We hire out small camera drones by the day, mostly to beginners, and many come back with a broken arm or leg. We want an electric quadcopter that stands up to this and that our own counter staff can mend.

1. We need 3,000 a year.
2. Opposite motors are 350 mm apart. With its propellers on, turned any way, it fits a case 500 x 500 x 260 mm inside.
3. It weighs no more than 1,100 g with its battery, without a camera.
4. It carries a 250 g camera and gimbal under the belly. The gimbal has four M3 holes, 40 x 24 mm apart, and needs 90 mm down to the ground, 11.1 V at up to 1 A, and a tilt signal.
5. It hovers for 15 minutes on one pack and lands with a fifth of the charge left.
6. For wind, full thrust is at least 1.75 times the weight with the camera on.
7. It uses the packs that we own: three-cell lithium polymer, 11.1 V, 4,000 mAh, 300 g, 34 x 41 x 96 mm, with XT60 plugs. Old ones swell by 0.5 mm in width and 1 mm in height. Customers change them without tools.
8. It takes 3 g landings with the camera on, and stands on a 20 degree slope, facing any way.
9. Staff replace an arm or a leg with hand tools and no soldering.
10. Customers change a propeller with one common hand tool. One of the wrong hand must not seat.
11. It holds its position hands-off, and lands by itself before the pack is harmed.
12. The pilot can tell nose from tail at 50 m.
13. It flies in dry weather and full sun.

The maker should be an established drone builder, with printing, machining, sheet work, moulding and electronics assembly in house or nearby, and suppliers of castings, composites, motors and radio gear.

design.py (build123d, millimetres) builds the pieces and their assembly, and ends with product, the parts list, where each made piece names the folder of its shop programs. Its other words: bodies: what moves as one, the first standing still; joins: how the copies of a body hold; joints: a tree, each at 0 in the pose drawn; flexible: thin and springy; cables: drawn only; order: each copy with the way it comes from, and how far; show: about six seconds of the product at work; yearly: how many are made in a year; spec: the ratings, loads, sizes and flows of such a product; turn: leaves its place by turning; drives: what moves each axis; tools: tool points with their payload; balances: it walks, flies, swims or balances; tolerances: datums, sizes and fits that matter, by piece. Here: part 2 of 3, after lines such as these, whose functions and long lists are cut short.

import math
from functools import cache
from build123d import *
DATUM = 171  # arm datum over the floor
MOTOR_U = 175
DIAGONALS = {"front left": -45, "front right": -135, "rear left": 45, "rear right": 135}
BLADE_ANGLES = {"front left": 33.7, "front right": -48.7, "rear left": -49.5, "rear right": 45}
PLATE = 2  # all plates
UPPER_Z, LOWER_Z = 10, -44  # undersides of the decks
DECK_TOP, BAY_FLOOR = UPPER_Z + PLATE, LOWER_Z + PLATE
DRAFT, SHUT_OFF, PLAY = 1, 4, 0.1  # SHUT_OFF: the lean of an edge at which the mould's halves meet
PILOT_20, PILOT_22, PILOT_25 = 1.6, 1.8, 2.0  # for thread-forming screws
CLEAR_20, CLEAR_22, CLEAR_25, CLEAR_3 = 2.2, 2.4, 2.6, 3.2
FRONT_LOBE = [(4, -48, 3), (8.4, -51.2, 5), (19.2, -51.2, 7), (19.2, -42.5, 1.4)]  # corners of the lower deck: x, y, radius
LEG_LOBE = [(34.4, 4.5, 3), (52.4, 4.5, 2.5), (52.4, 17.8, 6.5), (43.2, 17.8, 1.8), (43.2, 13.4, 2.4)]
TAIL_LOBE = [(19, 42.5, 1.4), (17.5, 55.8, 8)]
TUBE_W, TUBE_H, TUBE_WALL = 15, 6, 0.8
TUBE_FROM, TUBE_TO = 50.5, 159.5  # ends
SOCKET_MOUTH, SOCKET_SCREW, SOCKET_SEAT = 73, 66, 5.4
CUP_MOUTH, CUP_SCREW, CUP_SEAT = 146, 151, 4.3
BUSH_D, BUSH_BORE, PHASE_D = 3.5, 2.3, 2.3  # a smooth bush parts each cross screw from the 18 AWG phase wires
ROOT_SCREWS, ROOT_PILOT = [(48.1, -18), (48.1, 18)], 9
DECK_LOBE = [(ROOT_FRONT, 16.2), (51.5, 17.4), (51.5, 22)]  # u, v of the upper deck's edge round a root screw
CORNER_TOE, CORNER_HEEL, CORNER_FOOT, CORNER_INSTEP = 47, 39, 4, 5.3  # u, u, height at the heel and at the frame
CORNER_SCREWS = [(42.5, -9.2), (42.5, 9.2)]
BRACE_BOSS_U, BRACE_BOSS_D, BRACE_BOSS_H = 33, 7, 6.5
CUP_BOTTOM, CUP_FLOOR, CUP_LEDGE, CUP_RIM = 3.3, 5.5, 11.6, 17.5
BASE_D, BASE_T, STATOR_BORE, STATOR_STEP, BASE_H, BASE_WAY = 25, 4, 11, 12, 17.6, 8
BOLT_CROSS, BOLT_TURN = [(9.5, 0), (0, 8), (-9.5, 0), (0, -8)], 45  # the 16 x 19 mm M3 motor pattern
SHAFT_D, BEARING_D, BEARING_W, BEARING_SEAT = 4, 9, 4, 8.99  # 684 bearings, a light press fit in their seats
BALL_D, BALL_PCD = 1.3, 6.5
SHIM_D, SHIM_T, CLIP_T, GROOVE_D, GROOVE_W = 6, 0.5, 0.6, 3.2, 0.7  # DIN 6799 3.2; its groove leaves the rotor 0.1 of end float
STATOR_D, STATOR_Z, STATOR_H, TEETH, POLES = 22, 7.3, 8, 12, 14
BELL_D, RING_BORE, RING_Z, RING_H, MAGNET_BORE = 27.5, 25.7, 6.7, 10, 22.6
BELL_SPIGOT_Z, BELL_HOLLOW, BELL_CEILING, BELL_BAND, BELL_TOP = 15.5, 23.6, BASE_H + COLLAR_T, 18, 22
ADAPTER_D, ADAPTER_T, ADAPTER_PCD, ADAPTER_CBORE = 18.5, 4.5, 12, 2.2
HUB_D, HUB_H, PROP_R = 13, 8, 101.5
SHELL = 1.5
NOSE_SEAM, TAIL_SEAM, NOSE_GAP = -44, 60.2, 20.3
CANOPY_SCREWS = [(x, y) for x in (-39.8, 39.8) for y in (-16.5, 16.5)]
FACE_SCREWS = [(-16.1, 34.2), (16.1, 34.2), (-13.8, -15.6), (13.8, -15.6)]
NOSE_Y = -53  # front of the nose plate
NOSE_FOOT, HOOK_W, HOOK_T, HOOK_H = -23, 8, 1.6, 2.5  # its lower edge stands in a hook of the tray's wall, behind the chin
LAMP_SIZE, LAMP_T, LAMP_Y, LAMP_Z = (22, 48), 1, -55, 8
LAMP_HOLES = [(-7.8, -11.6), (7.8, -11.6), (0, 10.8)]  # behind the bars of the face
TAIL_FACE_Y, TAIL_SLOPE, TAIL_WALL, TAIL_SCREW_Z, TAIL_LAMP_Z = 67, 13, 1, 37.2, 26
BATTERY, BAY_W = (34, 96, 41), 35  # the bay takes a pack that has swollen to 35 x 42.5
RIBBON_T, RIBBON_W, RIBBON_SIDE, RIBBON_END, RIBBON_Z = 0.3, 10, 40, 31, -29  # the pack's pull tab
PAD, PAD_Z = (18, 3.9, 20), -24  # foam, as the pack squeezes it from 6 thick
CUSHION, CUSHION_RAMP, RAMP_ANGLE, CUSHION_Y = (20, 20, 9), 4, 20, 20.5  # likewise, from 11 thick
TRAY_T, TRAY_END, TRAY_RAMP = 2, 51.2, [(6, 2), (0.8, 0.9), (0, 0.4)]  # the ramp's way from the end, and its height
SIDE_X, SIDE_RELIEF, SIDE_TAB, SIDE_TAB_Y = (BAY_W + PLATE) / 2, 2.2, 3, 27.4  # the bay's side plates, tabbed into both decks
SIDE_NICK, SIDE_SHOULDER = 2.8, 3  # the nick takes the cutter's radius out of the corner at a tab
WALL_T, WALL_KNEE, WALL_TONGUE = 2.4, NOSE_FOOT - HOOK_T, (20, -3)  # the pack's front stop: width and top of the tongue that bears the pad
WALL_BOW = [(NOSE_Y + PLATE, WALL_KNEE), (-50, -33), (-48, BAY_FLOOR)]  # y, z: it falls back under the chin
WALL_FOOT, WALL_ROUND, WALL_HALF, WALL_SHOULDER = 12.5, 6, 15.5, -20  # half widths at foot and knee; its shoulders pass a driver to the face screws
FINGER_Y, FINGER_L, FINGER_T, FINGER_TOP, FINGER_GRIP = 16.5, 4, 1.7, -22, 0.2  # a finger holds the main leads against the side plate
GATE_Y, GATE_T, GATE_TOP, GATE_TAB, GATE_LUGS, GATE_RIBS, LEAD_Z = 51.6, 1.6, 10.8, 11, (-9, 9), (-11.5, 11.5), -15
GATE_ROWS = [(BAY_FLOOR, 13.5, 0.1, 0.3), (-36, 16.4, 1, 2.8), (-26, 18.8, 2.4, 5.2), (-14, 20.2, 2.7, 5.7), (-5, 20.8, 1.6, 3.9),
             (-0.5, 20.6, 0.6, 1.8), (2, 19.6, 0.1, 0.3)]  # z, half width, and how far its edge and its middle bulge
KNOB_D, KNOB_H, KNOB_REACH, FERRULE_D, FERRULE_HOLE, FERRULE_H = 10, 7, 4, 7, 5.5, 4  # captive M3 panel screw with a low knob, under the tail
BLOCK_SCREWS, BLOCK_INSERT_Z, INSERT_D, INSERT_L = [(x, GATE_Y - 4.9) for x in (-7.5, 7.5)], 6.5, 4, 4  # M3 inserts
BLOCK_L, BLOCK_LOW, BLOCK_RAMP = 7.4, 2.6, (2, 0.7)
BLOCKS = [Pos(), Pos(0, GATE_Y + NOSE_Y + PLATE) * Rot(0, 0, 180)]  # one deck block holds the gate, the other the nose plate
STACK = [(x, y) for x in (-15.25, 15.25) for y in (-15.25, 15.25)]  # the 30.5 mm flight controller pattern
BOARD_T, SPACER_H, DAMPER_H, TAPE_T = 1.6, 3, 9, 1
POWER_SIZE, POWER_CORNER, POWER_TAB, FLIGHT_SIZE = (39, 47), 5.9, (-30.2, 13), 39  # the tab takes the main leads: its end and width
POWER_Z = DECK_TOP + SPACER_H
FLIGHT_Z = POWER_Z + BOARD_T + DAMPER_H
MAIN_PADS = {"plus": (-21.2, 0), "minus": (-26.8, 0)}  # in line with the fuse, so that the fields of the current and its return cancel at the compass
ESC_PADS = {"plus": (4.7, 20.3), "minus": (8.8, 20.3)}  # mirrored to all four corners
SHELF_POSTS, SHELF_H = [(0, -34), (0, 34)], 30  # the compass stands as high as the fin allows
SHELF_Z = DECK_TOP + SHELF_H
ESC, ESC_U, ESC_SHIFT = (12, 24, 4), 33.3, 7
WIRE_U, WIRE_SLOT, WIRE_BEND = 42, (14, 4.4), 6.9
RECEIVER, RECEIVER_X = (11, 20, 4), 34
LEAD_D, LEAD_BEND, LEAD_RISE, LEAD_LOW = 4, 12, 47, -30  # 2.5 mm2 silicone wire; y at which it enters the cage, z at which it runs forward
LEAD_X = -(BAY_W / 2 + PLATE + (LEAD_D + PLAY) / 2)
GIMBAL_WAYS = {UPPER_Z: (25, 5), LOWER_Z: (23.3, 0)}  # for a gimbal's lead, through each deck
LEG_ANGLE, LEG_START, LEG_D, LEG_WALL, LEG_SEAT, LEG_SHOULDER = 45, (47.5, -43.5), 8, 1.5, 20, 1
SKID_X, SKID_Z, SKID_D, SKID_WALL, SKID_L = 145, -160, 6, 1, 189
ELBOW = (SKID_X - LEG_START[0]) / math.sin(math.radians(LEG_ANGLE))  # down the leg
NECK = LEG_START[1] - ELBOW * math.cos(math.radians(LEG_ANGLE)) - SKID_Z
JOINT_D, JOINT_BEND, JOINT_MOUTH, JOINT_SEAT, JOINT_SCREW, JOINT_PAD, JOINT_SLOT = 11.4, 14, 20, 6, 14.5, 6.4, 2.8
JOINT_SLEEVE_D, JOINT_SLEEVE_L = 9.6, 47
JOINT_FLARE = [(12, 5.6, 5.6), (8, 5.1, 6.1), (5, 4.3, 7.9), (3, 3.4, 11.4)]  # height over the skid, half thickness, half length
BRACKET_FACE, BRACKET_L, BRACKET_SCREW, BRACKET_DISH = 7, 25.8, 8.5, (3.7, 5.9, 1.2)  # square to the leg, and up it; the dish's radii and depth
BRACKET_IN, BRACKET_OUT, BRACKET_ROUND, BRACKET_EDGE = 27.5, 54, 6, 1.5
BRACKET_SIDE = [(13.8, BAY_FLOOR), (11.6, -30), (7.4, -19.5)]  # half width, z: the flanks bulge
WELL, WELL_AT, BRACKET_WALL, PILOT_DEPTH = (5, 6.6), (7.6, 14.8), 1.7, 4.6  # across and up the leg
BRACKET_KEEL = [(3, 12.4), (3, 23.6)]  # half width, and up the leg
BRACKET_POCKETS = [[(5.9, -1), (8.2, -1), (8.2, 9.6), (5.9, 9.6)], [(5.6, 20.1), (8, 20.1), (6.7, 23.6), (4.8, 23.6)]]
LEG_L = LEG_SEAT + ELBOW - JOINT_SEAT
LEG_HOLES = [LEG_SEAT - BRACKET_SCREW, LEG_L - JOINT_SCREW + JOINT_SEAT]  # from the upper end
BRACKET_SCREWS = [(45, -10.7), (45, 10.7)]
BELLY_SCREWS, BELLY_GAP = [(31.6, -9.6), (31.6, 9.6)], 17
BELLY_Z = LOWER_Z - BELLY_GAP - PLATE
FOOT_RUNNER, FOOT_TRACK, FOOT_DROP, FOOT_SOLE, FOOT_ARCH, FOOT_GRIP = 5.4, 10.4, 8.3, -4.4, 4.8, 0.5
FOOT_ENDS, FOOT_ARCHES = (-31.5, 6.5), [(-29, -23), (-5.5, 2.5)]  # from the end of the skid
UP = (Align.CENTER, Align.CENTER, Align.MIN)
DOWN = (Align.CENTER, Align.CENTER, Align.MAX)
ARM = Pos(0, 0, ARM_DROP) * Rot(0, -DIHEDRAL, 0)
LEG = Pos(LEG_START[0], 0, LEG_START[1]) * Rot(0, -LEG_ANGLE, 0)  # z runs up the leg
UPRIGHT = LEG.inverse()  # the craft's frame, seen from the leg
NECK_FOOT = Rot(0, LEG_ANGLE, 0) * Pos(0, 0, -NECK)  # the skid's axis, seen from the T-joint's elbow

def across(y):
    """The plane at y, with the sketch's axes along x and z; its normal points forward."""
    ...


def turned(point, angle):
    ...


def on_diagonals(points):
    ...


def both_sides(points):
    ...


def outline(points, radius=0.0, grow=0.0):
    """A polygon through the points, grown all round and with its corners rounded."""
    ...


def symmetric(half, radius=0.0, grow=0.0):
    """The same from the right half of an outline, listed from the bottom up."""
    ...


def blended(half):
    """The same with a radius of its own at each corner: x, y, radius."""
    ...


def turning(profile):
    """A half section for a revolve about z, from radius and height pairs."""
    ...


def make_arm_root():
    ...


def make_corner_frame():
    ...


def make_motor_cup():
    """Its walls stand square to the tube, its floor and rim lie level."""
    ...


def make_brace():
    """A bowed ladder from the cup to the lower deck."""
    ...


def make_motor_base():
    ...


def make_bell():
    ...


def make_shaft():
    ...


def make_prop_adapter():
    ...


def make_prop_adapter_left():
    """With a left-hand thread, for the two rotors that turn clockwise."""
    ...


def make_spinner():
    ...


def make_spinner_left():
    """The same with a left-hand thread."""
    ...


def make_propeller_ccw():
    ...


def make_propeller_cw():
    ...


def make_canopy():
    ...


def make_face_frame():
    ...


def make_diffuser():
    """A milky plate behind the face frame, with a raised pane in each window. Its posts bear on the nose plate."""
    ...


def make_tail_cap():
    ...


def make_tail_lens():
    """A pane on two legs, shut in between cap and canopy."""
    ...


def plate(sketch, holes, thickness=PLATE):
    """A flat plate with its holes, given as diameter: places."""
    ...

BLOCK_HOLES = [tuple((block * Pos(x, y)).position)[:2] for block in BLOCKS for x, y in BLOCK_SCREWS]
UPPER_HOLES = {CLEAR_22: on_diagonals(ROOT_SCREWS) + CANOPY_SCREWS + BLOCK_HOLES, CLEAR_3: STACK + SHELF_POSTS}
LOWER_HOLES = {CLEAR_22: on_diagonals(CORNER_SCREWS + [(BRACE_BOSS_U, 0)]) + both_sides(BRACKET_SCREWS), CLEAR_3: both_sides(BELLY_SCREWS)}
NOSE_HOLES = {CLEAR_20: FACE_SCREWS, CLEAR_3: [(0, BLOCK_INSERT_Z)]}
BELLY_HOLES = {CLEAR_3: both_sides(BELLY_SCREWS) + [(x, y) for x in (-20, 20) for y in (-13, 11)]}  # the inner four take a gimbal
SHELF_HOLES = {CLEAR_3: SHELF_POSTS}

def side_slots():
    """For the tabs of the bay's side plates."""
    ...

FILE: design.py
def make_upper_deck():
    lobe = [(*turned(p, 45), 1.5) for p in [(u, -v) for u, v in DECK_LOBE[::-1]] + DECK_LOBE[:2]]
    quarter = [(49.2, 15, 1.5), *lobe, (22, -NOSE_Y - PLATE - 0.2, 1.5)]
    with BuildSketch() as deck:
        add(blended([(x, -y, r) for x, y, r in quarter[::-1]] + [(51.2, 0, 100)] + quarter))
        with PolarLocations(WIRE_U, 4, 45):  # phase wires
            SlotOverall(*WIRE_SLOT, rotation=90, mode=Mode.SUBTRACT)
        with Locations(GIMBAL_WAYS[UPPER_Z]):
            SlotOverall(*WIRE_SLOT, rotation=90, mode=Mode.SUBTRACT)
        with Locations((POWER_TAB[0] - 1, 0)):  # air for the boards; the main leads pass with their plug on
            RectangleRounded(43, 18, 4, align=(Align.MIN, Align.CENTER), mode=Mode.SUBTRACT)
        add(side_slots(), mode=Mode.SUBTRACT)
    return plate(deck.sketch, UPPER_HOLES)


def make_lower_deck():
    """Round lobes under the chin, at the tail and on both sides of each leg; an ear under each corner frame."""
    ear = [(*turned(p, 45), 3) for p in ((CORNER_HEEL, -12.4), (CORNER_TOE - 0.6, -12.4), (CORNER_TOE - 0.6, 12.4))]
    side = LEG_LOBE + [(ear[0][0], LEG_LOBE[-1][1], 3)] + ear  # the bay beside the leg passes a driver to the canopy's screw
    with BuildSketch() as deck:
        add(blended(FRONT_LOBE + [(x, -y, r) for x, y, r in side[::-1]] + side + TAIL_LOBE))
        with Locations([(x, GATE_Y + GATE_T / 2) for x in GATE_LUGS]):
            SlotOverall(8.4, GATE_T + 0.6, mode=Mode.SUBTRACT)
        with Locations(GIMBAL_WAYS[LOWER_Z]):
            SlotOverall(*WIRE_SLOT, rotation=90, mode=Mode.SUBTRACT)
        with Locations((0, -30), (0, 30)):  # the span between the legs stays whole
            RectangleRounded(22, 22, 6, mode=Mode.SUBTRACT)
        add(side_slots(), mode=Mode.SUBTRACT)
    return plate(deck.sketch, LOWER_HOLES)


def make_side_plate():
    """A side wall of the battery bay, alike at top and bottom. It stands on a shoulder beside each tab, clear of the tray's ears and of the screw heads under the upper deck."""
    high, inner, outer = (UPPER_Z - BAY_FLOOR - PLAY) / 2, SIDE_TAB_Y - SIDE_TAB / 2, SIDE_TAB_Y + SIDE_TAB / 2
    tip, low, nick = high + PLATE - 0.2, high - SIDE_RELIEF, outer + SIDE_NICK
    corner = [(inner, low, 1.2), (inner, tip, 0.6), (outer, tip, 0.6), (outer, low, 1.2), (nick, low, 1.2), (nick, high, 0.3), (nick + SIDE_SHOULDER, high, 0.3)]
    return plate(blended([(y, -z, r) for y, z, r in corner] + corner[::-1]), {})


def make_nose_plate():
    """It stands in the tray's hook and is screwed to the front deck block, so that no screw points at the pack."""
    with BuildSketch() as nose:
        add(symmetric([(10, NOSE_FOOT), (16, NOSE_FOOT + 3), (16.4, 20), (18.1, 31), (18.1, 37), (11, 37), (7, 31)], 1.2))
        with Locations((0, -9)):
            RectangleRounded(16, 14, 4, mode=Mode.SUBTRACT)
    return plate(nose.sketch, NOSE_HOLES)


def make_belly_plate():
    with BuildSketch() as belly:
        add(blended([(6, -31.5, 5.9), (6, -17.5, 1.5), (28, -17.5, 3), (33.5, -20, 1.2), (35.2, -15, 3), (35.2, 15, 2)]))  # a tongue, and an ear on each side
        with Locations((0, -22)):
            SlotOverall(13, 6, rotation=90, mode=Mode.SUBTRACT)
        with Locations((-12, -1), (12, -1)):
            RectangleRounded(18, 15, 4, mode=Mode.SUBTRACT)
    return plate(belly.sketch, BELLY_HOLES)


def make_shelf():
    with BuildSketch() as shelf:
        add(symmetric([(4, SHELF_POSTS[0][1] - 4.5), (14, -14), (14, 14), (4, SHELF_POSTS[1][1] + 4.5)], 3))
    return plate(shelf.sketch, SHELF_HOLES)


# ================================================================ battery bay
def wall_back():
    """The inner face of the front wall, from its knee down into the floor, as y and z."""
    (y, z), (middle_y, middle_z), (foot_y, _) = WALL_BOW
    floor, foot = BAY_FLOOR + TRAY_T, foot_y + WALL_T - 0.7
    bow = Edge.make_three_point_arc((y + WALL_T, z), (middle_y + WALL_T - 0.2, middle_z), (foot, floor + 1))
    return [bow, Edge.make_tangent_arc(bow @ 1, bow % 1, (foot + 1.2, floor))]


def make_battery_tray():
    """The floor of the bay, with the front wall that shows under the chin."""
    floor, half, knee = Plane.XY.offset(BAY_FLOOR + TRAY_T), BAY_W / 2 - 0.2, Plane.XY.offset(WALL_KNEE)
    nose, back = WALL_BOW[0][0], wall_back()
    toe = back[1] @ 1
    with BuildPart() as wall:
        with BuildSketch(Plane.YZ):
            with BuildLine():
                add(back)
                ThreePointArc(*WALL_BOW)
                Polyline(toe, (toe.X, BAY_FLOOR), WALL_BOW[-1])
                Line(WALL_BOW[0], back[0] @ 0)
            make_face()
        extrude(amount=half, both=True)
        with BuildSketch(across(nose - 1)) as front:
            add(symmetric([(WALL_FOOT, BAY_FLOOR), (WALL_HALF, WALL_KNEE)]))
            fillet(front.vertices().group_by(Axis.Y)[0], WALL_ROUND)
        extrude(amount=-10, mode=Mode.INTERSECT)
    with BuildPart() as tray:
        with BuildSketch(Plane.XY.offset(BAY_FLOOR)):
            add(symmetric([(WALL_FOOT - 1, toe.X), (half, -36), (half, 36), (19, 43), (16.5, TRAY_END)]))  # its edge keeps the leads off the deck's
            with PolarLocations(BRACE_BOSS_U - 5, 4, 45):
                SlotOverall(18, 8)
            with Locations((LEAD_X, FINGER_Y + 1)):
                RectangleRounded(9, FINGER_L + 4, 1)
            with Locations((0, -30), (0, 0), (0, 30)):
                RectangleRounded(22, 22, 4, mode=Mode.SUBTRACT)
            with PolarLocations(BRACE_BOSS_U, 4, 45):
                Circle(CLEAR_22 / 2, mode=Mode.SUBTRACT)
        extrude(amount=TRAY_T)
        extrude(Plane.YZ * outline(tray_ramp()), BAY_W, both=True, mode=Mode.SUBTRACT)
        with BuildSketch(floor):
            with Locations((LEAD_X - (LEAD_D + FINGER_T) / 2 + FINGER_GRIP, FINGER_Y)):
                SlotOverall(FINGER_L, FINGER_T, rotation=90)
        extrude(amount=FINGER_TOP - floor.origin.Z, taper=0.5)
        add(wall.part)
        for width, top in ((2 * WALL_HALF, WALL_SHOULDER), WALL_TONGUE):
            with BuildSketch(knee):
                with Locations((0, nose + WALL_T / 2)):
                    Rectangle(width, WALL_T)
            extrude(amount=top - WALL_KNEE, taper=0.5)
        middle, lip, high = nose + WALL_T / 2, NOSE_Y - PLAY, NOSE_FOOT + HOOK_H
        hook = [(middle, WALL_KNEE), (middle, NOSE_FOOT), (lip, NOSE_FOOT), (lip, high - 0.6), (lip - 0.6, high), (lip - HOOK_T + PLAY, high), (lip - HOOK_T, WALL_KNEE)]
        extrude(Plane.YZ * outline(hook), HOOK_W / 2, both=True)
    return tray.part


def tray_ramp():
    return [(TRAY_END - back, BAY_FLOOR + height) for back, height in TRAY_RAMP + [(0, TRAY_T)]]


def gate_arc(row, depth):
    """Across the gate at one of its rows, so deep under its outer face."""
    z, half, edge, middle = row
    y = GATE_Y + GATE_T - depth
    return Edge.make_three_point_arc((-half, y + edge, z), (0, y + middle, z), (half, y + edge, z))


def gate_shell(depth, thickness):
    sections = []
    for row in GATE_ROWS:
        outer, inner = gate_arc(row, depth), gate_arc(row, depth + thickness)
        sections.append(Face(Wire([outer, Edge.make_line(outer @ 1, inner @ 1), inner, Edge.make_line(inner @ 0, outer @ 0)])))
    with BuildPart() as shell:
        loft(sections)
    return shell.part


def make_battery_gate():
    """A shield, bowed both ways. Two lugs stand in the lower deck, the thumb screw holds its tab, and two ribs bear on the pack."""
    with BuildPart() as ribs:
        with BuildSketch(across(GATE_Y)):
            with Locations([(x, -20) for x in GATE_RIBS]):
                Rectangle(1.1, 35)
        extrude(amount=-8, taper=-0.5)
        add(gate_shell(GATE_T / 2, 8), mode=Mode.INTERSECT)
    with BuildPart() as gate:
        with BuildSketch(across(GATE_Y + GATE_T)):
            with Locations((0, GATE_TOP)):
                RectangleRounded(GATE_TAB, GATE_TOP + 3, GATE_TAB / 2 - 1, align=(Align.CENTER, Align.MAX))
            with Locations([(x, BAY_FLOOR + 0.5) for x in GATE_LUGS]):
                RectangleRounded(6, 2 * PLATE + 1, 0.8)
            add(symmetric([(GATE_TAB, -4), (GATE_TAB, 0.4)]), mode=Mode.SUBTRACT)
        extrude(amount=GATE_T)
        add([gate_shell(0, GATE_T), ribs.part])
        with BuildSketch(across(GATE_Y + 10)):
            with Locations((0, LEAD_Z - 2)):
                RectangleRounded(18, 11, 3)
            with Locations((0, BLOCK_INSERT_Z)):
                Circle(FERRULE_HOLE / 2)
        extrude(amount=12, mode=Mode.SUBTRACT)
    return gate.part


def make_deck_block():
    with BuildPart() as block:
        extrude(across(GATE_Y) * symmetric([(3.7, BLOCK_LOW), (4, UPPER_Z + 4)], 2), BLOCK_L)
        ramp = [(GATE_Y - BLOCK_RAMP[0], BLOCK_LOW), (GATE_Y, BLOCK_LOW), (GATE_Y, BLOCK_LOW + BLOCK_RAMP[1])]
        extrude(Plane.YZ * outline(ramp), 5, both=True, mode=Mode.SUBTRACT)
        split(bisect_by=Plane.XY.offset(UPPER_Z), keep=Keep.BOTTOM)
        with BuildSketch(Plane.XY.offset(UPPER_Z)):
            with Locations((0, BLOCK_SCREWS[0][1])):
                Rectangle(2 * BLOCK_SCREWS[1][0], 2.4)
            with Locations(BLOCK_SCREWS):
                Circle(2.5)
        extrude(amount=BLOCK_LOW + BLOCK_RAMP[1] - UPPER_Z, taper=DRAFT)
        with Locations([(x, y, UPPER_Z) for x, y in BLOCK_SCREWS]):
            Cylinder(PILOT_22 / 2, 9, align=DOWN, mode=Mode.SUBTRACT)
        with Locations(across(GATE_Y).location * Pos(0, BLOCK_INSERT_Z)):
            Cylinder(INSERT_D / 2, 8, align=UP, mode=Mode.SUBTRACT)
    return block.part


# ================================================================ boards, bare
POWER_OUTLINE = [(POWER_SIZE[0] / 2 - POWER_CORNER, -POWER_SIZE[1] / 2), (POWER_SIZE[0] / 2, POWER_CORNER - POWER_SIZE[1] / 2),
                 (POWER_SIZE[0] / 2, POWER_SIZE[1] / 2 - POWER_CORNER), (POWER_SIZE[0] / 2 - POWER_CORNER, POWER_SIZE[1] / 2)]


def make_power_board():
    controller_pads = both_sides([(x, way * y) for x, y in ESC_PADS.values() for way in (1, -1)])
    (end, width), edge = POWER_TAB, -POWER_SIZE[0] / 2
    left = [(-x, y) for x, y in POWER_OUTLINE[::-1]]
    tab = [(edge, width / 2 + 3), (edge - 3, width / 2), (end, width / 2), (end, -width / 2), (edge - 3, -width / 2), (edge, -width / 2 - 3)]
    return plate(outline(POWER_OUTLINE + left[:2] + tab + left[2:], 1.5), {CLEAR_3: STACK, 3: list(MAIN_PADS.values()), 1.6: controller_pads}, BOARD_T)


def make_flight_board():
    return plate(symmetric([(FLIGHT_SIZE / 2, -FLIGHT_SIZE / 2), (FLIGHT_SIZE / 2, FLIGHT_SIZE / 2)], 3), {CLEAR_3: STACK}, BOARD_T)


def make_lamp_board():
    return plate(symmetric([(LAMP_SIZE[0] / 2, -LAMP_SIZE[1] / 2), (LAMP_SIZE[0] / 2, LAMP_SIZE[1] / 2)], 3), {CLEAR_20: LAMP_HOLES}, LAMP_T)


# ================================================================ landing gear
def sole(height=0.0):
    """The level plane so high over the lower deck, in the leg's frame."""
    return Plane(UPRIGHT * Pos(0, 0, BAY_FLOOR + height))


def bracket_back(depth=0.0):
    """The upright plane that faces the battery bay; its normal points into the bracket."""
    return Plane(UPRIGHT * Pos(BRACKET_IN + depth, 0, BAY_FLOOR) * Rot(0, 90, 0))

@cache
def bracket_bore():
    """The leg's seat, with its lead-in and shoulder."""
    r, stop = (LEG_D + PLAY) / 2, LEG_D / 2 - LEG_SHOULDER
    with BuildPart() as bore:
        revolve(turning([(0, -30), (r + 0.4, -30), (r + 0.4, -0.5), (r, 0.5), (r, LEG_SEAT), (stop, LEG_SEAT), (stop - 0.1, BRACKET_L - 2), (0, BRACKET_L - 2)]), Axis.Z)
    return bore.part


@cache
def bracket_wells():
    """Two deep wells. They stand square to the face and not upright, so that the mould's cavity forms them"""
    with BuildPart() as wells:
        for side in (1, -1):
            for x, shrink in ((BRACKET_FACE + 1, 0), (-BRACKET_L / 2, 0.55)):
                with BuildSketch(Plane.YZ.offset(x)):
                    with Locations((side * WELL_AT[0], WELL_AT[1])):
                        Ellipse(WELL[1] / 2 - shrink, WELL[0] / 2 - shrink, rotation=90)
            loft()
        split(bisect_by=sole(INSERT_L))
        split(bisect_by=bracket_back(BRACKET_WALL))
    return wells.part


@cache
def bracket_pockets():
    """In the sole and the back, against sink marks."""
    ceiling = Plane.YZ.offset(BRACKET_FACE - BRACKET_WALL)
    with BuildPart() as pockets:
        extrude(ceiling * symmetric(BRACKET_KEEL, 0.8), 30, dir=(-1, 0, 0), taper=-DRAFT)
        with Locations((0, 0, BRACKET_L / 2)):
            Cylinder(LEG_D / 2 + BRACKET_WALL, 2 * BRACKET_L, mode=Mode.SUBTRACT)
        split(bisect_by=Plane.YZ, keep=Keep.BOTTOM)
        for side in (1, -1):
            for pocket in BRACKET_POCKETS:
                extrude(ceiling * outline([(side * y, z) for y, z in pocket], 0.7), 30, dir=(-1, 0, 0), taper=-DRAFT)
    return pockets.part


@cache
def leg_bracket_moulding():
    """A full, rounded block on the lower deck, with a dished screw through the leg and a deep well on each side of it."""
    face, top = Plane.YZ.offset(BRACKET_FACE), Plane(Pos(0, 0, BRACKET_L) * Rot(0, DRAFT, 0))
    floor, rim, depth = BRACKET_DISH
    seat = Pos(BRACKET_FACE - depth, 0, BRACKET_SCREW) * Rot(0, 90, 0)
    with BuildPart() as block:
        with BuildSketch(Plane.YZ.offset(BRACKET_IN)):
            with BuildLine():
                ThreePointArc(*BRACKET_SIDE)
                Polyline((0, BAY_FLOOR), BRACKET_SIDE[0])
                Polyline(BRACKET_SIDE[-1], (0, BRACKET_SIDE[-1][1]))
                mirror(about=Plane.YZ)
            make_face()
        extrude(amount=BRACKET_OUT - BRACKET_IN)
        fillet(block.faces().sort_by(Axis.X)[-1].edges().filter_by(GeomType.CIRCLE), BRACKET_ROUND)
    with BuildPart() as bracket:
        add(UPRIGHT * block.part)
        split(bisect_by=face, keep=Keep.BOTTOM)
        split(bisect_by=top, keep=Keep.BOTTOM)
        rims = {edge for plane in (face, top) for side in bracket.faces().filter_by(plane) for edge in side.edges()}
        fillet([edge for edge in rims if edge.bounding_box().max.Z > BRACKET_L / 2 and edge.bounding_box().max.X > 0], BRACKET_EDGE)
        with Locations(Pos(0, 0, BRACKET_SCREW) * Rot(0, -90, 0)):  # the screw's far boss stands in the deck's slot
            Cone(3.6, 3.4, BRACKET_FACE + 0.6, align=UP)
        revolve(seat * turning([(0, -14), (PILOT_25 / 2, -14), (PILOT_25 / 2, 0), (floor, 0), (2 * rim - floor, 2 * depth), (0, 2 * depth)]), Axis.Z.located(seat), mode=Mode.SUBTRACT)
        add([bracket_bore(), bracket_wells(), bracket_pockets()], mode=Mode.SUBTRACT)
    return bracket.part


def bracket_pilots():
    """Place, diameter and depth of the holes in the sole."""
    return [(UPRIGHT * Pos(x, y, BAY_FLOOR), d, PILOT_DEPTH) for places, d in ((BRACKET_SCREWS, PILOT_22), (BELLY_SCREWS, INSERT_D)) for x, y in places]


def make_leg_bracket():
    with BuildPart() as bracket:
        add(leg_bracket_moulding())
        for place, d, depth in bracket_pilots():
            revolve(place * turning([(0, -1), (d / 2, -1), (d / 2, depth), (0, depth + d / 2 * math.tan(math.radians(31)))]), Axis.Z.located(place), mode=Mode.SUBTRACT)
    return bracket.part


@cache
def joint_hollows():
    """What each side core leaves in the T-joint: leg seat, slot, screw hole, and the two notches through which the skid is glued."""
    skid = NECK_FOOT.position
    with BuildPart() as seat:
        spigot, tip = (LEG_D - PLAY) / 2 - LEG_WALL, JOINT_SCREW + 3  # it stands in the leg's bore and takes the screw's thread
        revolve(turning([(0, tip), (spigot - 0.6, tip), (spigot - 0.1, tip - 0.5), (spigot, JOINT_SEAT), ((LEG_D + PLAY) / 2, JOINT_SEAT),
                         ((LEG_D + PLAY) / 2, JOINT_MOUTH - 0.5), (LEG_D / 2 + 0.5, JOINT_MOUTH), (0, JOINT_MOUTH)]), Axis.Z)
    with BuildPart() as slot:
        with BuildSketch(Plane.XZ):
            add(outline([(20, JOINT_SEAT - 1.8), (-3.8, JOINT_SEAT - 1.8), (-4.2, 0.9), (skid.X, skid.Z + 4.6), (skid.X, skid.Z - 1.5), (20, skid.Z - 1.5)]))
            with Locations((skid.X, skid.Z)):
                Circle(JOINT_SLEEVE_D / 2 + 0.2, mode=Mode.SUBTRACT)
        extrude(amount=JOINT_SLOT / 2, both=True)
    with BuildPart() as hole:
        with Locations(Pos(LEG_D / 2 - 1, 0, JOINT_SCREW) * Rot(0, -90, 0)):
            Cylinder(PILOT_25 / 2, 2 * LEG_D, align=UP)
    with BuildPart() as notches:
        with Locations([(skid.X, side * 6.2, skid.Z - 1.6) for side in (1, -1)]):
            Box(14, 5.4, 40, align=DOWN)
        with BuildSketch(Plane.XY.offset(skid.Z - 1.6)):  # against sink marks
            with Locations([(skid.X + 3.1, side * 4.6) for side in (1, -1)]):
                Rectangle(1.4, 2.2)
        extrude(amount=6.9, taper=0.5)
    return seat.part, slot.part, hole.part, notches.part


@cache
def skid_bore():
    with BuildPart() as bore:
        with Locations(NECK_FOOT * Rot(90, 0, 0)):
            Cylinder((SKID_D + PLAY) / 2, 2 * JOINT_SLEEVE_L)
    return bore.part


@cache
def make_t_joint():
    reach = JOINT_BEND * math.tan(math.radians(LEG_ANGLE / 2))
    down, half, r = NECK_FOOT.position.normalized(), JOINT_SLEEVE_L / 2, JOINT_SLEEVE_D / 2
    with BuildLine() as neck:
        Line((0, 0, JOINT_MOUTH), (0, 0, reach))
        TangentArc((0, 0, reach), down * reach, tangent=(0, 0, -1))
        Line(down * reach, down * (NECK - JOINT_FLARE[0][0] + 0.5))
    flare = []
    for height, thick, long in JOINT_FLARE:
        with BuildSketch(Plane(NECK_FOOT * Pos(0, 0, height))) as section:
            Ellipse(long + 0.01, thick, rotation=90)
        flare.append(section.sketch)
    with BuildPart() as joint:
        with BuildSketch(Plane.XY.offset(JOINT_MOUTH)):
            Circle(JOINT_D / 2)
        sweep(path=neck.line)
        loft(flare)
        revolve(NECK_FOOT * outline([(0, -half), (r - 0.6, -half), (r - 0.2, 0.4 - half), (r + 0.05, 0), (r - 0.2, half - 0.4), (r - 0.6, half), (0, half)]), Axis(NECK_FOOT.position, (0, 1, 0)))
        with Locations(Pos(-JOINT_D / 2 + 1.5, 0, JOINT_SCREW) * Rot(0, -90, 0)):
            Cylinder(2.8, JOINT_PAD - JOINT_D / 2 + 1.5, align=UP)
        add([*joint_hollows(), skid_bore()], mode=Mode.SUBTRACT)
    return joint.part


@cache
def foot_bore():
    with BuildPart() as bore:
        with Locations(Rot(0, -90, 0)):
            Cylinder((SKID_D - FOOT_GRIP) / 2, 70, align=UP)
    return bore.part


def make_foot():
    """Two runners under two arches; x runs out along the skid."""
    r, half = FOOT_RUNNER / 2, FOOT_TRACK / 2
    with BuildPart() as foot:
        with BuildSketch(Plane.XY.offset(-FOOT_DROP)) as runner:
            with Locations((sum(FOOT_ENDS) / 2, half)):
                SlotOverall(FOOT_ENDS[1] - FOOT_ENDS[0], FOOT_RUNNER)
            split(bisect_by=Plane.XZ.offset(-half), keep=Keep.BOTTOM)
        revolve(axis=Axis((0, half, -FOOT_DROP), (1, 0, 0)))
        mirror(about=Plane.XZ)
        with BuildSketch(Plane.YZ.offset(FOOT_ARCHES[0][0] + 1)) as sole:
            add(symmetric([(half + r - 0.5, 0.4 - FOOT_DROP), (half + 1.2, FOOT_SOLE)]))
            fillet(sole.vertices().group_by(Axis.Y)[-1], 1.6)
        extrude(amount=FOOT_ARCHES[1][1] - FOOT_ARCHES[0][0] - 2)
        for start, end in FOOT_ARCHES:
            with BuildSketch(Plane.YZ.offset(start)) as arch:
                add(symmetric([(half + r - 0.3, 0.4 - FOOT_DROP), (FOOT_ARCH - 1.3, FOOT_ARCH)]))
                fillet(arch.vertices().group_by(Axis.Y)[-1], FOOT_ARCH - 0.5)
            block = extrude(amount=end - start, mode=Mode.PRIVATE)
            add(block.fillet(0.8, [e for face in block.faces().filter_by(Axis.X) for e in face.edges().sort_by(Axis.Z)[1:]]))
        add(foot_bore(), mode=Mode.SUBTRACT)
    return foot.part


# ================================================================ bought parts
def turned_part(profile):
    with BuildPart() as part:
        revolve(turning(profile), Axis.Z)
    return part.part


def ring(bore, outside, height):
    return turned_part([(bore / 2, 0), (outside / 2, 0), (outside / 2, height), (bore / 2, height)])


# Roll-wrapped carbon tube comes from a tube maker, cut to length and cross-drilled, with its edges broken.
def make_arm_tube():
    with BuildPart() as tube:
        with BuildSketch(Plane.YZ.offset(TUBE_FROM)):
            SlotOverall(TUBE_W, TUBE_H)
            SlotOverall(TUBE_W - 2 * TUBE_WALL, TUBE_H - 2 * TUBE_WALL, mode=Mode.SUBTRACT)
        extrude(amount=TUBE_TO - TUBE_FROM)
        with Locations((SOCKET_SCREW, 0), (CUP_SCREW, 0)):
            Cylinder((BUSH_D + PLAY) / 2, 2 * TUBE_H, mode=Mode.SUBTRACT)
    return tube.part


def make_leg_tube():
    """Its holes clear the screws, which form their thread in the mouldings only."""
    with BuildPart() as leg:
        Cylinder(LEG_D / 2, LEG_L, align=DOWN)
        Cylinder(LEG_D / 2 - LEG_WALL, LEG_L, align=DOWN, mode=Mode.SUBTRACT)
        with Locations([Pos(0, 0, -down) * Rot(0, 90, 0) for down in LEG_HOLES]):
            Cylinder(CLEAR_25 / 2, 2 * LEG_D, mode=Mode.SUBTRACT)
    return leg.part


def make_skid_tube():
    with BuildPart() as skid:
        Cylinder(SKID_D / 2, SKID_L)
        Cylinder(SKID_D / 2 - SKID_WALL, SKID_L, mode=Mode.SUBTRACT)
    return skid.part


def make_pan_screw(d, length, head, height, point):
    with BuildPart() as screw:
        revolve(turning([(0, -length), (d / 2 - min(point, 0.4 * d), -length), (d / 2, point - length), (d / 2, 0), (head / 2, 0), (head / 2, 0.55 * height),
                         (0.33 * head, height), (0, height)]), Axis.Z)
        with Locations((0, 0, height)), PolarLocations(0, 2, angular_range=180):
            Box(0.55 * head, 0.13 * head, 0.5 * height, align=DOWN, mode=Mode.SUBTRACT)
    return screw.part


def make_tapping_screw(d, length):
    return make_pan_screw(d, length, 1.9 * d, 0.83 * d, 0.8 * d)


def make_socket_screw(d, length, head, key):
    with BuildPart() as screw:
        revolve(turning([(0, -length), (0.38 * d, -length), (d / 2, 0.12 * d - length), (d / 2, 0), *head, (0, head[-1][1])]), Axis.Z)
        with BuildSketch(Plane.XY.offset(head[-1][1])):
            RegularPolygon(key / 2, 6, major_radius=False)
        extrude(amount=-0.6 * head[-1][1], mode=Mode.SUBTRACT)
    return screw.part


def make_button_screw(length):
    return make_socket_screw(3, length, [(2.85, 0), (2.85, 0.3), (2.4, 1), (1.3, 1.65)], 2)


def make_leg_screw():
    """Blunt, with a wide domed head."""
    return make_socket_screw(2.5, 12, [(3.4, 0), (3.4, 0.3), (3, 1.1), (2.2, 1.8), (1.1, 2.2)], 1.5)


def make_thumb_screw():
    """The knob of the captive screw, from the gate's outer face. A spring in it draws the screw back when it is undone."""
    hollow = FERRULE_D / 2 + 0.2
    with BuildPart() as screw:
        revolve(turning([(0, -GATE_T - KNOB_REACH), (1.5, -GATE_T - KNOB_REACH), (1.5, FERRULE_H), (hollow, FERRULE_H), (hollow, 1.5), (KNOB_D / 2, 1.5),
                         (KNOB_D / 2, KNOB_H - 0.6), (KNOB_D / 2 - 0.6, KNOB_H), (0, KNOB_H)]), Axis.Z)
        with PolarLocations(KNOB_D / 2 + 0.1, 20):
            Cylinder(0.4, KNOB_H, align=UP, mode=Mode.SUBTRACT)
    return screw.part


def make_ferrule():
    """The captive screw's retainer, pressed into the gate."""
    return turned_part([(CLEAR_3 / 2, -GATE_T), (FERRULE_HOLE / 2, -GATE_T), (FERRULE_HOLE / 2, 0), (FERRULE_D / 2, 0), (FERRULE_D / 2, FERRULE_H), (CLEAR_3 / 2, FERRULE_H)])


def make_bearing_rings():
    """Outer and inner ring of a 684."""
    with BuildPart() as outer:
        add(ring(SHIM_D + 0.3, BEARING_D, BEARING_W))
        with Locations((0, 0, BEARING_W / 2)):
            Torus(BALL_PCD / 2, BALL_D / 2)
    with BuildPart() as inner:
        add(ring(SHAFT_D, 5.6, BEARING_W))
        with Locations((0, 0, BEARING_W / 2)):
            Torus(BALL_PCD / 2, BALL_D / 2 + 0.03, mode=Mode.SUBTRACT)
    return outer.part, inner.part


def make_clip():
    with BuildPart() as clip:
        with BuildSketch():
            Circle(3.5)
            Circle(GROOVE_D / 2, mode=Mode.SUBTRACT)
            Rectangle(4, 2.7, align=(Align.MIN, Align.CENTER), mode=Mode.SUBTRACT)
        extrude(amount=CLIP_T)
    return clip.part


def make_stator():
    with BuildPart() as stator:
        with BuildSketch(Plane.XY.offset(STATOR_Z)):
            Circle(STATOR_D / 2)
            Circle(STATOR_D / 2 - 0.7, mode=Mode.SUBTRACT)
            with PolarLocations(STATOR_D / 2, TEETH, 180 / TEETH):
                Rectangle(3, 1.4, mode=Mode.SUBTRACT)
            with PolarLocations(8.5, TEETH):
                Rectangle(4.2, 1.6)
            Circle(6.9)
            Circle(STATOR_BORE / 2, mode=Mode.SUBTRACT)
        extrude(amount=STATOR_H)
    return stator.part


def make_winding():
    with BuildPart() as coil:
        with BuildSketch(Plane.YZ.offset(7)):
            with Locations((0, STATOR_Z + STATOR_H / 2)):
                SlotOverall(STATOR_H + 3.2, 3.6, rotation=90)
                Rectangle(1.6, STATOR_H, mode=Mode.SUBTRACT)
        extrude(amount=3.1)
    with BuildPart() as winding:
        with PolarLocations(0, TEETH):
            add(coil.part)
        revolve(turning([(7.6, STATOR_Z - 1.3), (8.6, STATOR_Z - 1.3), (8.6, STATOR_Z - 0.5), (7.6, STATOR_Z - 0.5)]), Axis.Z)
    return winding.part


def make_magnet_ring():
    with BuildPart() as rotor:
        with BuildSketch(Plane.XY.offset(STATOR_Z)):
            Circle(RING_BORE / 2 + 0.2)
            Circle(MAGNET_BORE / 2, mode=Mode.SUBTRACT)
            with PolarLocations(RING_BORE / 2, POLES):
                Rectangle(5, 1.2, mode=Mode.SUBTRACT)
        extrude(amount=STATOR_H)
        revolve(turning([(RING_BORE / 2, RING_Z), (BELL_D / 2, RING_Z), (BELL_D / 2, RING_Z + RING_H), (RING_BORE / 2, RING_Z + RING_H)]), Axis.Z)
    return rotor.part


def make_block(size, radius):
    with BuildPart() as block:
        Box(*size, align=UP)
        if radius:
            fillet(block.edges().filter_by(Axis.Y), radius)
    return block.part


def make_battery():
    with BuildPart() as pack:
        Box(*BATTERY, align=UP)
        fillet(pack.edges(), 2.5)
    return pack.part


def make_pull_tab():
    """Stuck on the pack's left side; its free end lies folded across the pack's end, behind the gate."""
    x, y = BATTERY[0] / 2, BATTERY[1] / 2
    with BuildPart() as tab:
        extrude(outline([(x, y - RIBBON_SIDE), (x + RIBBON_T, y - RIBBON_SIDE), (x + RIBBON_T, y + RIBBON_T), (x - RIBBON_END, y + RIBBON_T), (x - RIBBON_END, y), (x, y)]), RIBBON_W / 2, both=True)
    return tab.part


def make_cushion():
    """The ramp toward the tail lets the pack slide under it."""
    half, low = CUSHION[1] / 2, -CUSHION[2]
    with BuildPart() as cushion:
        side = [(-half, 0), (-half, low), (half - CUSHION_RAMP / math.tan(math.radians(RAMP_ANGLE)), low), (half, low + CUSHION_RAMP), (half, 0)]
        extrude(Plane.YZ * outline(side), CUSHION[0] / 2, both=True)
    return cushion.part


def make_wire_grommet():
    lip, wall = 0.9, 0.8
    with BuildPart() as grommet:
        for z, height, grow in ((-lip, lip, lip), (0, PLATE, 0), (PLATE, lip, lip)):
            with BuildSketch(Plane.XY.offset(z)):
                SlotOverall(*(size + 2 * grow for size in WIRE_SLOT), rotation=90)
                SlotOverall(*(size - 2 * wall for size in WIRE_SLOT), rotation=90, mode=Mode.SUBTRACT)
            extrude(amount=height)
    return grommet.part


def make_satellite_module():
    with BuildPart() as module:
        Box(28, 28, 3, align=UP)
        with BuildSketch(Plane.XY.offset(3)):
            RectangleRounded(25, 25, 2)
        extrude(amount=4)
    return module.part


def make_standoff():
    with BuildPart() as post:
        with BuildSketch():
            RegularPolygon(2.75, 6, major_radius=False, rotation=30)
            Circle(1.5, mode=Mode.SUBTRACT)
        extrude(amount=SHELF_H)
    return post.part


def make_damper():
    h = DAMPER_H
    return turned_part([(1.5, 0), (3.4, 0), (3.4, 3), (2.9, h / 2), (3.4, h - 3), (3.4, h), (1.5, h), (1.5, h - 4), (0, h - 4), (0, 4), (1.5, 4)])


def make_tail_lamp():
    with BuildPart() as lamp:
        revolve(turning([(0, 0), (1.9, 0), (1.9, 1), (1.5, 1), (1.5, 3.9), (0.9, 4.9), (0, 5.15)]), Axis.Z)
        Box(3, 0.5, 4, align=DOWN)
    return lamp.part


def make_xt60(male):
    """XT60 battery plug: the male shroud takes the female nose. The keyed side is bevelled."""
    key = [(-7.8, -4.1), (5.2, -4.1), (7.8, -1.5), (7.8, 1.5), (5.2, 4.1), (-7.8, 4.1)]
    with BuildPart() as plug:
        extrude(outline(key), -16 if male else 8)
        extrude(outline(key, 0, -0.9 if male else -0.89), -7.5, mode=Mode.SUBTRACT if male else Mode.ADD)
    return plug.part


# ================================================================ places
CRAFT = Pos(0, 0, DATUM)
FLIP = Rot(180, 0, 0)
QUARTERS = [CRAFT * Rot(0, 0, angle) for angle in DIAGONALS.values()]
ARMS = [q * ARM for q in QUARTERS]
MOTORS = [q * Pos(MOTOR_U, 0, CUP_FLOOR) for q in QUARTERS]
STATORS = [m * Rot(0, 0, BOLT_TURN) for m in MOTORS]
ROTORS = [Pos(m.position) * Rot(0, 0, angle) for m, angle in zip(MOTORS, BLADE_ANGLES.values())]
HUBS = [r * Pos(0, 0, BELL_TOP + ADAPTER_T) for r in ROTORS]
ANTICLOCKWISE, CLOCKWISE = [0, 3], [1, 2]  # the rotors, seen from above
SIDES = [CRAFT, CRAFT * Rot(0, 0, 180)]
LEGS = [side * LEG for side in SIDES]
SKIDS = [side * Pos(SKID_X, 0, SKID_Z) for side in SIDES]
FEET = [[Pos(skid.position) * Rot(0, 0, way) * Pos(SKID_L / 2, 0, 0) for skid in SKIDS] for way in (-90, 90)]
ESC_WAYS = [-1, 1, 1, -1]  # each speed controller is shifted toward the nose or the tail
ESCS = [q * Pos(ESC_U, way * ESC_SHIFT, DECK_TOP) for q, way in zip(QUARTERS, ESC_WAYS)]
BEARING_Z = (0, BASE_H - BEARING_W)
PACK_Y = GATE_Y - RIBBON_T - BATTERY[1] / 2
PLUG = (0, GATE_Y + LEAD_BEND, LEAD_Z - LEAD_BEND - 8)
FORWARD, BACKWARD = Rot(90, 0, 0), Rot(-90, 0, 0)  # z to the nose, z to the tail


def at(x, y, z):
    return CRAFT * Pos(x, y, z)


if __name__ == "__main__":
    root, corner, tube, cup, brace = make_arm_root(), make_corner_frame(), make_arm_tube(), make_motor_cup(), make_brace()
    base, stator, winding, bell, magnets, shaft = make_motor_base(), make_stator(), make_winding(), make_bell(), make_magnet_ring(), make_shaft()
    (outer_ring, inner_ring), shim, clip = make_bearing_rings(), ring(SHAFT_D + 0.05, SHIM_D, SHIM_T), make_clip()
    adapter, spinner, ccw, cw = make_prop_adapter(), make_spinner(), make_propeller_ccw(), make_propeller_cw()
    left_adapter, left_spinner = make_prop_adapter_left(), make_spinner_left()
    bracket, leg, joint, skid, foot = make_leg_bracket(), make_leg_tube(), make_t_joint(), make_skid_tube(), make_foot()
    arm_screw, deck_screw, short_screw, face_screw = (make_tapping_screw(*size) for size in ((2.2, 13), (2.2, 9.5), (2.2, 6.5), (2, 6)))
    leg_screw, joint_screw, bush = make_leg_screw(), make_pan_screw(2.5, 10, 5, 2.1, 0.3), ring(BUSH_BORE, BUSH_D, TUBE_H)
    board_screw, motor_screw, standoff_screw, stack_screw, belly_screw = (make_button_screw(length) for length in (5, 6, 8, 10, 25))
    block, insert = make_deck_block(), turned_part([(1.5, 0), (1.5, -INSERT_L), (INSERT_D / 2, -INSERT_L), (INSERT_D / 2, 0)])
    cushion, wire_grommet = make_cushion(), make_wire_grommet()
    adapter_screw, side_plate = make_socket_screw(2, 6, [(1.9, 0), (1.9, 1.8), (1.7, 2)], 1.5), make_side_plate()
    spacer, belly_spacer, damper, standoff = ring(CLEAR_3, 6, SPACER_H), ring(CLEAR_3, 6, BELLY_GAP), make_damper(), make_standoff()
    esc, esc_tape = make_block(ESC, 1.2), make_block((ESC[0] - 2, ESC[1] - 2, TAPE_T), 0)
    assembly = Compound(children=[
        at(0, 0, LOWER_Z) * make_lower_deck(),  # Lower deck-1
        at(0, 0, UPPER_Z) * make_upper_deck(),  # Upper deck-1
        *[a * root for a in ARMS[:2]],  # Red arm root
        *[a * root for a in ARMS[2:]],  # Black arm root
        *[a * corner for a in ARMS],  # Corner frame
        *[a * tube for a in ARMS],  # Arm tube
        *[a * Pos(s, 0, -TUBE_H / 2) * bush for a in ARMS for s in (SOCKET_SCREW, CUP_SCREW)],  # Tube bush
        *[a * cup for a in ARMS[:2]],  # Red motor cup
        *[a * cup for a in ARMS[2:]],  # Black motor cup
        *[q * brace for q in QUARTERS[:2]],  # Red brace
        *[q * brace for q in QUARTERS[2:]],  # Black brace
        *[a * Pos(CUP_SCREW, 0, CUP_SEAT) * arm_screw for a in ARMS],  # Cup screw
        *[a * Pos(SOCKET_SCREW, 0, SOCKET_SEAT) * arm_screw for a in ARMS],  # Socket screw
        *[at(x, y, DECK_TOP) * deck_screw for x, y in on_diagonals(ROOT_SCREWS)],  # Root screw
        *[at(x, y, LOWER_Z) * FLIP * short_screw for x, y in on_diagonals(CORNER_SCREWS)],  # Corner screw
        *[q * Pos(BRACE_BOSS_U, 0, LOWER_Z) * FLIP * deck_screw for q in QUARTERS],  # Brace screw
        *[s * base for s in STATORS],  # Motor base
        *[s * stator for s in STATORS],  # Stator
        *[s * winding for s in STATORS],  # Winding
        *[m * Pos(0, 0, z) * outer_ring for m in MOTORS for z in BEARING_Z],  # Bearing outer ring
        *[m * Pos(0, 0, z) * inner_ring for m in MOTORS for z in BEARING_Z],  # Bearing inner ring
        *[s * Pos(x, y, CUP_BOTTOM - CUP_FLOOR) * FLIP * motor_screw for s in STATORS for x, y in BOLT_CROSS],  # Motor screw
        *[r * shaft for r in ROTORS],  # Shaft
        *[r * Pos(0, 0, -SHIM_T) * shim for r in ROTORS],  # Shim
        *[r * Pos(0, 0, -SHIM_T - CLIP_T) * clip for r in ROTORS],  # Shaft clip
        *[r * bell for r in ROTORS],  # Bell
        *[r * magnets for r in ROTORS],  # Magnet ring
        *[ROTORS[k] * Pos(0, 0, BELL_TOP) * adapter for k in ANTICLOCKWISE],  # Prop adapter
        *[ROTORS[k] * Pos(0, 0, BELL_TOP) * left_adapter for k in CLOCKWISE],  # Left-hand prop adapter
        *[h * Rot(0, 0, 90 + 120 * k) * Pos(ADAPTER_PCD / 2, 0, -ADAPTER_CBORE) * adapter_screw for h in HUBS for k in range(3)],  # Adapter screw
        HUBS[0] * ccw,  # Red propeller CCW-1
        HUBS[1] * cw,  # Red propeller CW-1
        HUBS[2] * cw,  # Black propeller CW-1
        HUBS[3] * ccw,  # Black propeller CCW-1
        *[HUBS[k] * Pos(0, 0, HUB_H) * spinner for k in ANTICLOCKWISE],  # Spinner
        *[HUBS[k] * Pos(0, 0, HUB_H) * left_spinner for k in CLOCKWISE],  # Left-hand spinner
        CRAFT * make_canopy(),  # Canopy-1
        *[at(x, y, UPPER_Z) * FLIP * deck_screw for x, y in CANOPY_SCREWS],  # Canopy screw
        CRAFT * make_tail_cap(),  # Tail cap-1
        CRAFT * make_tail_lens(),  # Tail lens-1
        at(0, TAIL_SEAM - SHELL - 1.15, TAIL_LAMP_Z) * BACKWARD * make_tail_lamp(),  # Tail lamp-1
        at(0, TAIL_SEAM - SHELL - 0.27, TAIL_SCREW_Z) * FORWARD * face_screw,  # Tail screw-1
        CRAFT * make_face_frame(),  # Face frame-1
        CRAFT * make_diffuser(),  # Diffuser-1
        at(0, LAMP_Y, LAMP_Z) * FORWARD * make_lamp_board(),  # Lamp board-1
        *[at(x, LAMP_Y, LAMP_Z + z) * BACKWARD * face_screw for x, z in LAMP_HOLES],  # Lamp board screw
        at(0, NOSE_Y + PLATE, 0) * FORWARD * make_nose_plate(),  # Nose plate-1
        *[at(x, NOSE_Y + PLATE, z) * BACKWARD * face_screw for x, z in FACE_SCREWS],  # Face screw
        CRAFT * make_battery_tray(),  # Battery tray-1
        *[s * Pos(BAY_W / 2, 0, (UPPER_Z + BAY_FLOOR - PLAY) / 2) * Plane.YZ.location * side_plate for s in SIDES],  # Side plate
        at(0, PACK_Y - (BATTERY[1] + PAD[1]) / 2, PAD_Z) * make_block(PAD, 0),  # Battery pad-1
        *[at(0, y, UPPER_Z) * cushion for y in (-CUSHION_Y, CUSHION_Y)],  # Battery cushion
        at(0, PACK_Y, BAY_FLOOR + TRAY_T) * make_battery(),  # Battery-1
        at(0, PACK_Y, RIBBON_Z) * make_pull_tab(),  # Pull tab-1
        CRAFT * make_battery_gate(),  # Battery gate-1
        *[CRAFT * b * block for b in BLOCKS],  # Deck block
        *[CRAFT * b * Pos(0, GATE_Y, BLOCK_INSERT_Z) * BACKWARD * insert for b in BLOCKS],  # Block insert
        *[at(x, y, DECK_TOP) * short_screw for x, y in BLOCK_HOLES],  # Block screw
        at(0, GATE_Y + GATE_T, BLOCK_INSERT_Z) * BACKWARD * make_thumb_screw(),  # Thumb screw-1
        at(0, GATE_Y + GATE_T, BLOCK_INSERT_Z) * BACKWARD * make_ferrule(),  # Screw retainer-1
        at(0, NOSE_Y, BLOCK_INSERT_Z) * FORWARD * motor_screw,  # Nose plate screw-1
        *[at(x, y, z) * wire_grommet for z, (x, y) in GIMBAL_WAYS.items()],  # Lead grommet
        *[q * Pos(WIRE_U, 0, UPPER_Z) * wire_grommet for q in QUARTERS],  # Wire grommet
        at(*PLUG) * make_xt60(True),  # Main plug-1
        at(*PLUG) * make_xt60(False),  # Battery socket-1
        *[at(x, y, DECK_TOP) * spacer for x, y in STACK],  # Board spacer
        at(0, 0, POWER_Z) * make_power_board(),  # Power board-1
        *[at(x, y, POWER_Z + BOARD_T) * damper for x, y in STACK],  # Damper
        *[at(x, y, UPPER_Z) * FLIP * stack_screw for x, y in STACK],  # Stack screw
        at(0, 0, FLIGHT_Z) * make_flight_board(),  # Flight board-1
        *[at(x, y, FLIGHT_Z + BOARD_T) * board_screw for x, y in STACK],  # Flight board screw
        *[e * esc_tape for e in ESCS],  # Controller tape
        *[e * Pos(0, 0, TAPE_T) * esc for e in ESCS],  # Speed controller
        at(RECEIVER_X, 0, DECK_TOP) * make_block((RECEIVER[0] - 1, RECEIVER[1] - 2, TAPE_T), 0),  # Receiver tape-1
        at(RECEIVER_X, 0, DECK_TOP + TAPE_T) * make_block(RECEIVER, 1.2),  # Receiver-1
        *[at(x, y, DECK_TOP) * standoff for x, y in SHELF_POSTS],  # Standoff
        at(0, 0, SHELF_Z) * make_shelf(),  # Shelf-1

        *[at(x, y, z) * way * standoff_screw for z, way in ((UPPER_Z, FLIP), (SHELF_Z + PLATE, Rot())) for x, y in SHELF_POSTS],  # Standoff screw
        at(0, 0, SHELF_Z + PLATE) * make_block((24, 24, TAPE_T), 0),  # Satellite tape-1
        at(0, 0, SHELF_Z + PLATE + TAPE_T) * make_satellite_module(),  # Satellite module-1
        *[g * bracket for g in LEGS],  # Leg bracket
        *[s * Pos(x, y, LOWER_Z) * FLIP * short_screw for s in SIDES for x, y in BRACKET_SCREWS],  # Bracket screw
        *[s * Pos(x, y, BAY_FLOOR) * FLIP * insert for s in SIDES for x, y in BELLY_SCREWS],  # Bracket insert
        *[s * Pos(x, y, BELLY_Z + PLATE) * belly_spacer for s in SIDES for x, y in BELLY_SCREWS],  # Belly spacer
        at(0, 0, BELLY_Z) * make_belly_plate(),  # Belly plate-1
        *[s * Pos(x, y, BELLY_Z) * FLIP * belly_screw for s in SIDES for x, y in BELLY_SCREWS],  # Belly screw
        *[g * Pos(0, 0, LEG_SEAT) * leg for g in LEGS],  # Leg tube
        *[g * Pos(BRACKET_FACE - BRACKET_DISH[2], 0, BRACKET_SCREW) * Rot(0, 90, 0) * leg_screw for g in LEGS],  # Leg screw
        *[g * Pos(0, 0, -ELBOW) * joint for g in LEGS],  # T-joint
        *[g * Pos(-JOINT_PAD, 0, JOINT_SCREW - ELBOW) * Rot(0, -90, 0) * joint_screw for g in LEGS],  # Joint screw
        *[s * FORWARD * skid for s in SKIDS],  # Skid tube
        *[f * foot for f in FEET[0]],  # Red foot
        *[f * foot for f in FEET[1]],  # Black foot
    ])


# ================================================================ product
def copies(name, *numbers):
    return [f"{name}-{n}" for n in numbers]


def of_arm(name, k, each=1):
    """The copies of a piece that belong to arm k."""
    return copies(name, *range(k * each + 1, (k + 1) * each + 1))


def coloured(name, k):
    return f"{'Red' if k < 2 else 'Black'} {name}-{k % 2 + 1}"


def handed(name, k):
    return f"Left-hand {name.lower()}-{CLOCKWISE.index(k) + 1}" if k in CLOCKWISE else f"{name}-{ANTICLOCKWISE.index(k) + 1}"


def xyz(place, x=0.0, y=0.0, z=0.0):
    return [round(v, 3) for v in (place * Pos(x, y, z)).position]


def way(place, x, y, z):
    return [round(v, 6) for v in ((place * Pos(x, y, z)).position - place.position).normalized()]


def put(names, direction=None, travel=30):
    return {"put": names, "from": list(direction), "travel": travel} if direction else {"put": names}


def cable(d, colour, *stations):
    """Each station is a frame, a point in it and the way that the cable runs there."""
    return {"d": d, "finish": f"{colour} rubber", "through": [["frame", xyz(place, *point), way(place, *heading)] for place, point, heading in stations]}


ABOVE, BELOW, AHEAD, BEHIND = (0, 0, 1), (0, 0, -1), (0, -1, 0), (0, 1, 0)
OUT, IN = (1, 0, 0), (-1, 0, 0)
PROPELLERS = ["Red propeller CCW-1", "Red propeller CW-1", "Black propeller CW-1", "Black propeller CCW-1"]
ESC_TOP, POWER_TOP, SOCKET_Z = DECK_TOP + TAPE_T + ESC[2], POWER_Z + BOARD_T, FLIGHT_Z + BOARD_T + 1.5
SUPPLY_SOCKET_Y, GIMBAL_SOCKET_Y, LAMP_SOCKET_Z = -6.5, 6.5, LAMP_Z + LAMP_SIZE[1] / 2
LAMP_SOCKETS = ("face", "tail")  # JST GH, the tail's with a blank third pin, so that a lamp's lead fits no other socket; the others are JST SH
# The flight board's sockets: edge, place along it, pins
SOCKETS = {"front left": (AHEAD, 7, 2), "face": (AHEAD, 0, 2), "front right": (AHEAD, -7, 2), "rear left": (BEHIND, 7, 2), "tail": (BEHIND, 0, 3),
           "rear right": (BEHIND, -7, 2), "receiver": (OUT, 7, 3), "supply": (OUT, SUPPLY_SOCKET_Y, 5), "satellite": (IN, 6, 6), "service": (IN, -7, 4)}


def ribbon(name, colours, *stations):
    """Signal cores from one of the flight board's sockets, at its pitch and from pin 1 on."""
    edge, along, pins = SOCKETS[name]
    mouth = (edge[0] * FLIGHT_SIZE / 2, along, SOCKET_Z) if edge[0] else (along, edge[1] * FLIGHT_SIZE / 2, SOCKET_Z)
    pitch = 1.25 if name in LAMP_SOCKETS else 1
    shifts = [Pos(Vector(-edge[1], edge[0]) * pitch * (k - (pins - 1) / 2)) for k in range(pins)]
    return [cable(0.9, colour, *[(shift * place, point, heading) for place, point, heading in ((CRAFT, mouth, edge), *stations)]) for shift, colour in zip(shifts, colours)]


def arm_cables(k):
    q, a, side, name = QUARTERS[k], ARMS[k], ESC_WAYS[k], list(DIAGONALS)[k]
    sx, sy = (math.copysign(1, v) for v in tuple(MOTORS[k].position)[:2])
    phases = [cable(PHASE_D, "black", (q, (MOTOR_U - 9, side * start, CUP_FLOOR + BASE_T + 0.7), (-1, 0, -0.2)), (a, (TUBE_TO - 3, side * lane, -0.5), IN), (a, (TUBE_FROM, side * lane, -0.5), IN),
                    (q, (WIRE_U, side * v, 3.8), ABOVE), (q, (WIRE_U, side * v, ESC_TOP), ABOVE), (q, (WIRE_U - WIRE_BEND, side * v, ESC_TOP + WIRE_BEND), IN),
                    (q, (WIRE_U - 2 * WIRE_BEND, side * v, ESC_TOP), BELOW))
              for start, lane, v in ((-3, -3.2, -3.2), (0.6, 3, 2.6), (2.9, 5.3, 4.9))]  # in the tube they pass on both sides of the bushes
    supply = []
    for (x, y), colour, (u, v) in zip(ESC_PADS.values(), ("red", "black"), ((ESC_U + 2, 15.6), (ESC_U + 2, 12.6))):
        start, end = Vector(sx * x, sy * y, POWER_TOP), (Rot(0, 0, DIAGONALS[name]) * Pos(u, side * v, ESC_TOP)).position
        supply.append(cable(PHASE_D, colour, (CRAFT, start, ABOVE), (CRAFT, (start + end) / 2 + Vector(0, 0, 7.8), end - start), (CRAFT, end, BELOW)))
    signal = ribbon(name, ("black", "white"), (CRAFT, (sx * 7, sy * 30, SOCKET_Z - 1), (0, sy, -0.4)), (q, (ESC_U - 2.5, side * 16.5, ESC_TOP), BELOW))
    return phases + supply + signal


def main_cables():
    """From the plug the pair loops up into the cage beside the tail, runs forward behind the tray's finger, and rises side by side to the power board."""
    leads, r = [], (LEAD_D + PLAY) / 2
    foot = LEAD_LOW + LEAD_BEND + 2 * r
    for pad, colour, pin, lane in zip(MAIN_PADS.values(), ("red", "black"), (3.6, -3.6), (0, 1)):
        start, rise = Vector(pin, PLUG[1], PLUG[2] - 16), Vector(LEAD_X, LEAD_RISE + 2 * r * lane, PLUG[2] - 16)
        low, bend, y = LEAD_LOW + 2 * r * lane, LEAD_BEND + 2 * r * lane, r * (2 * lane - 1)
        leads.append(cable(LEAD_D, colour, (CRAFT, (pin, GATE_Y - RIBBON_T, LEAD_Z), BEHIND), (CRAFT, (pin, PLUG[1], PLUG[2] + 8), BELOW)))
        leads.append(cable(LEAD_D, colour, (CRAFT, start, BELOW), (CRAFT, (start + rise) / 2 - Vector(0, 0, (rise - start).length / 2), rise - start), (CRAFT, rise, ABOVE),
                           (CRAFT, (LEAD_X, rise.Y, low - bend), ABOVE), (CRAFT, (LEAD_X, rise.Y - bend, low), AHEAD), (CRAFT, (LEAD_X, y + foot - low, low), AHEAD),
                           (CRAFT, (LEAD_X, y, foot), ABOVE), *[(CRAFT, (LEAD_X, y, 0), ABOVE)] * (1 - lane), (CRAFT, (*pad, POWER_Z), ABOVE)))
    return leads
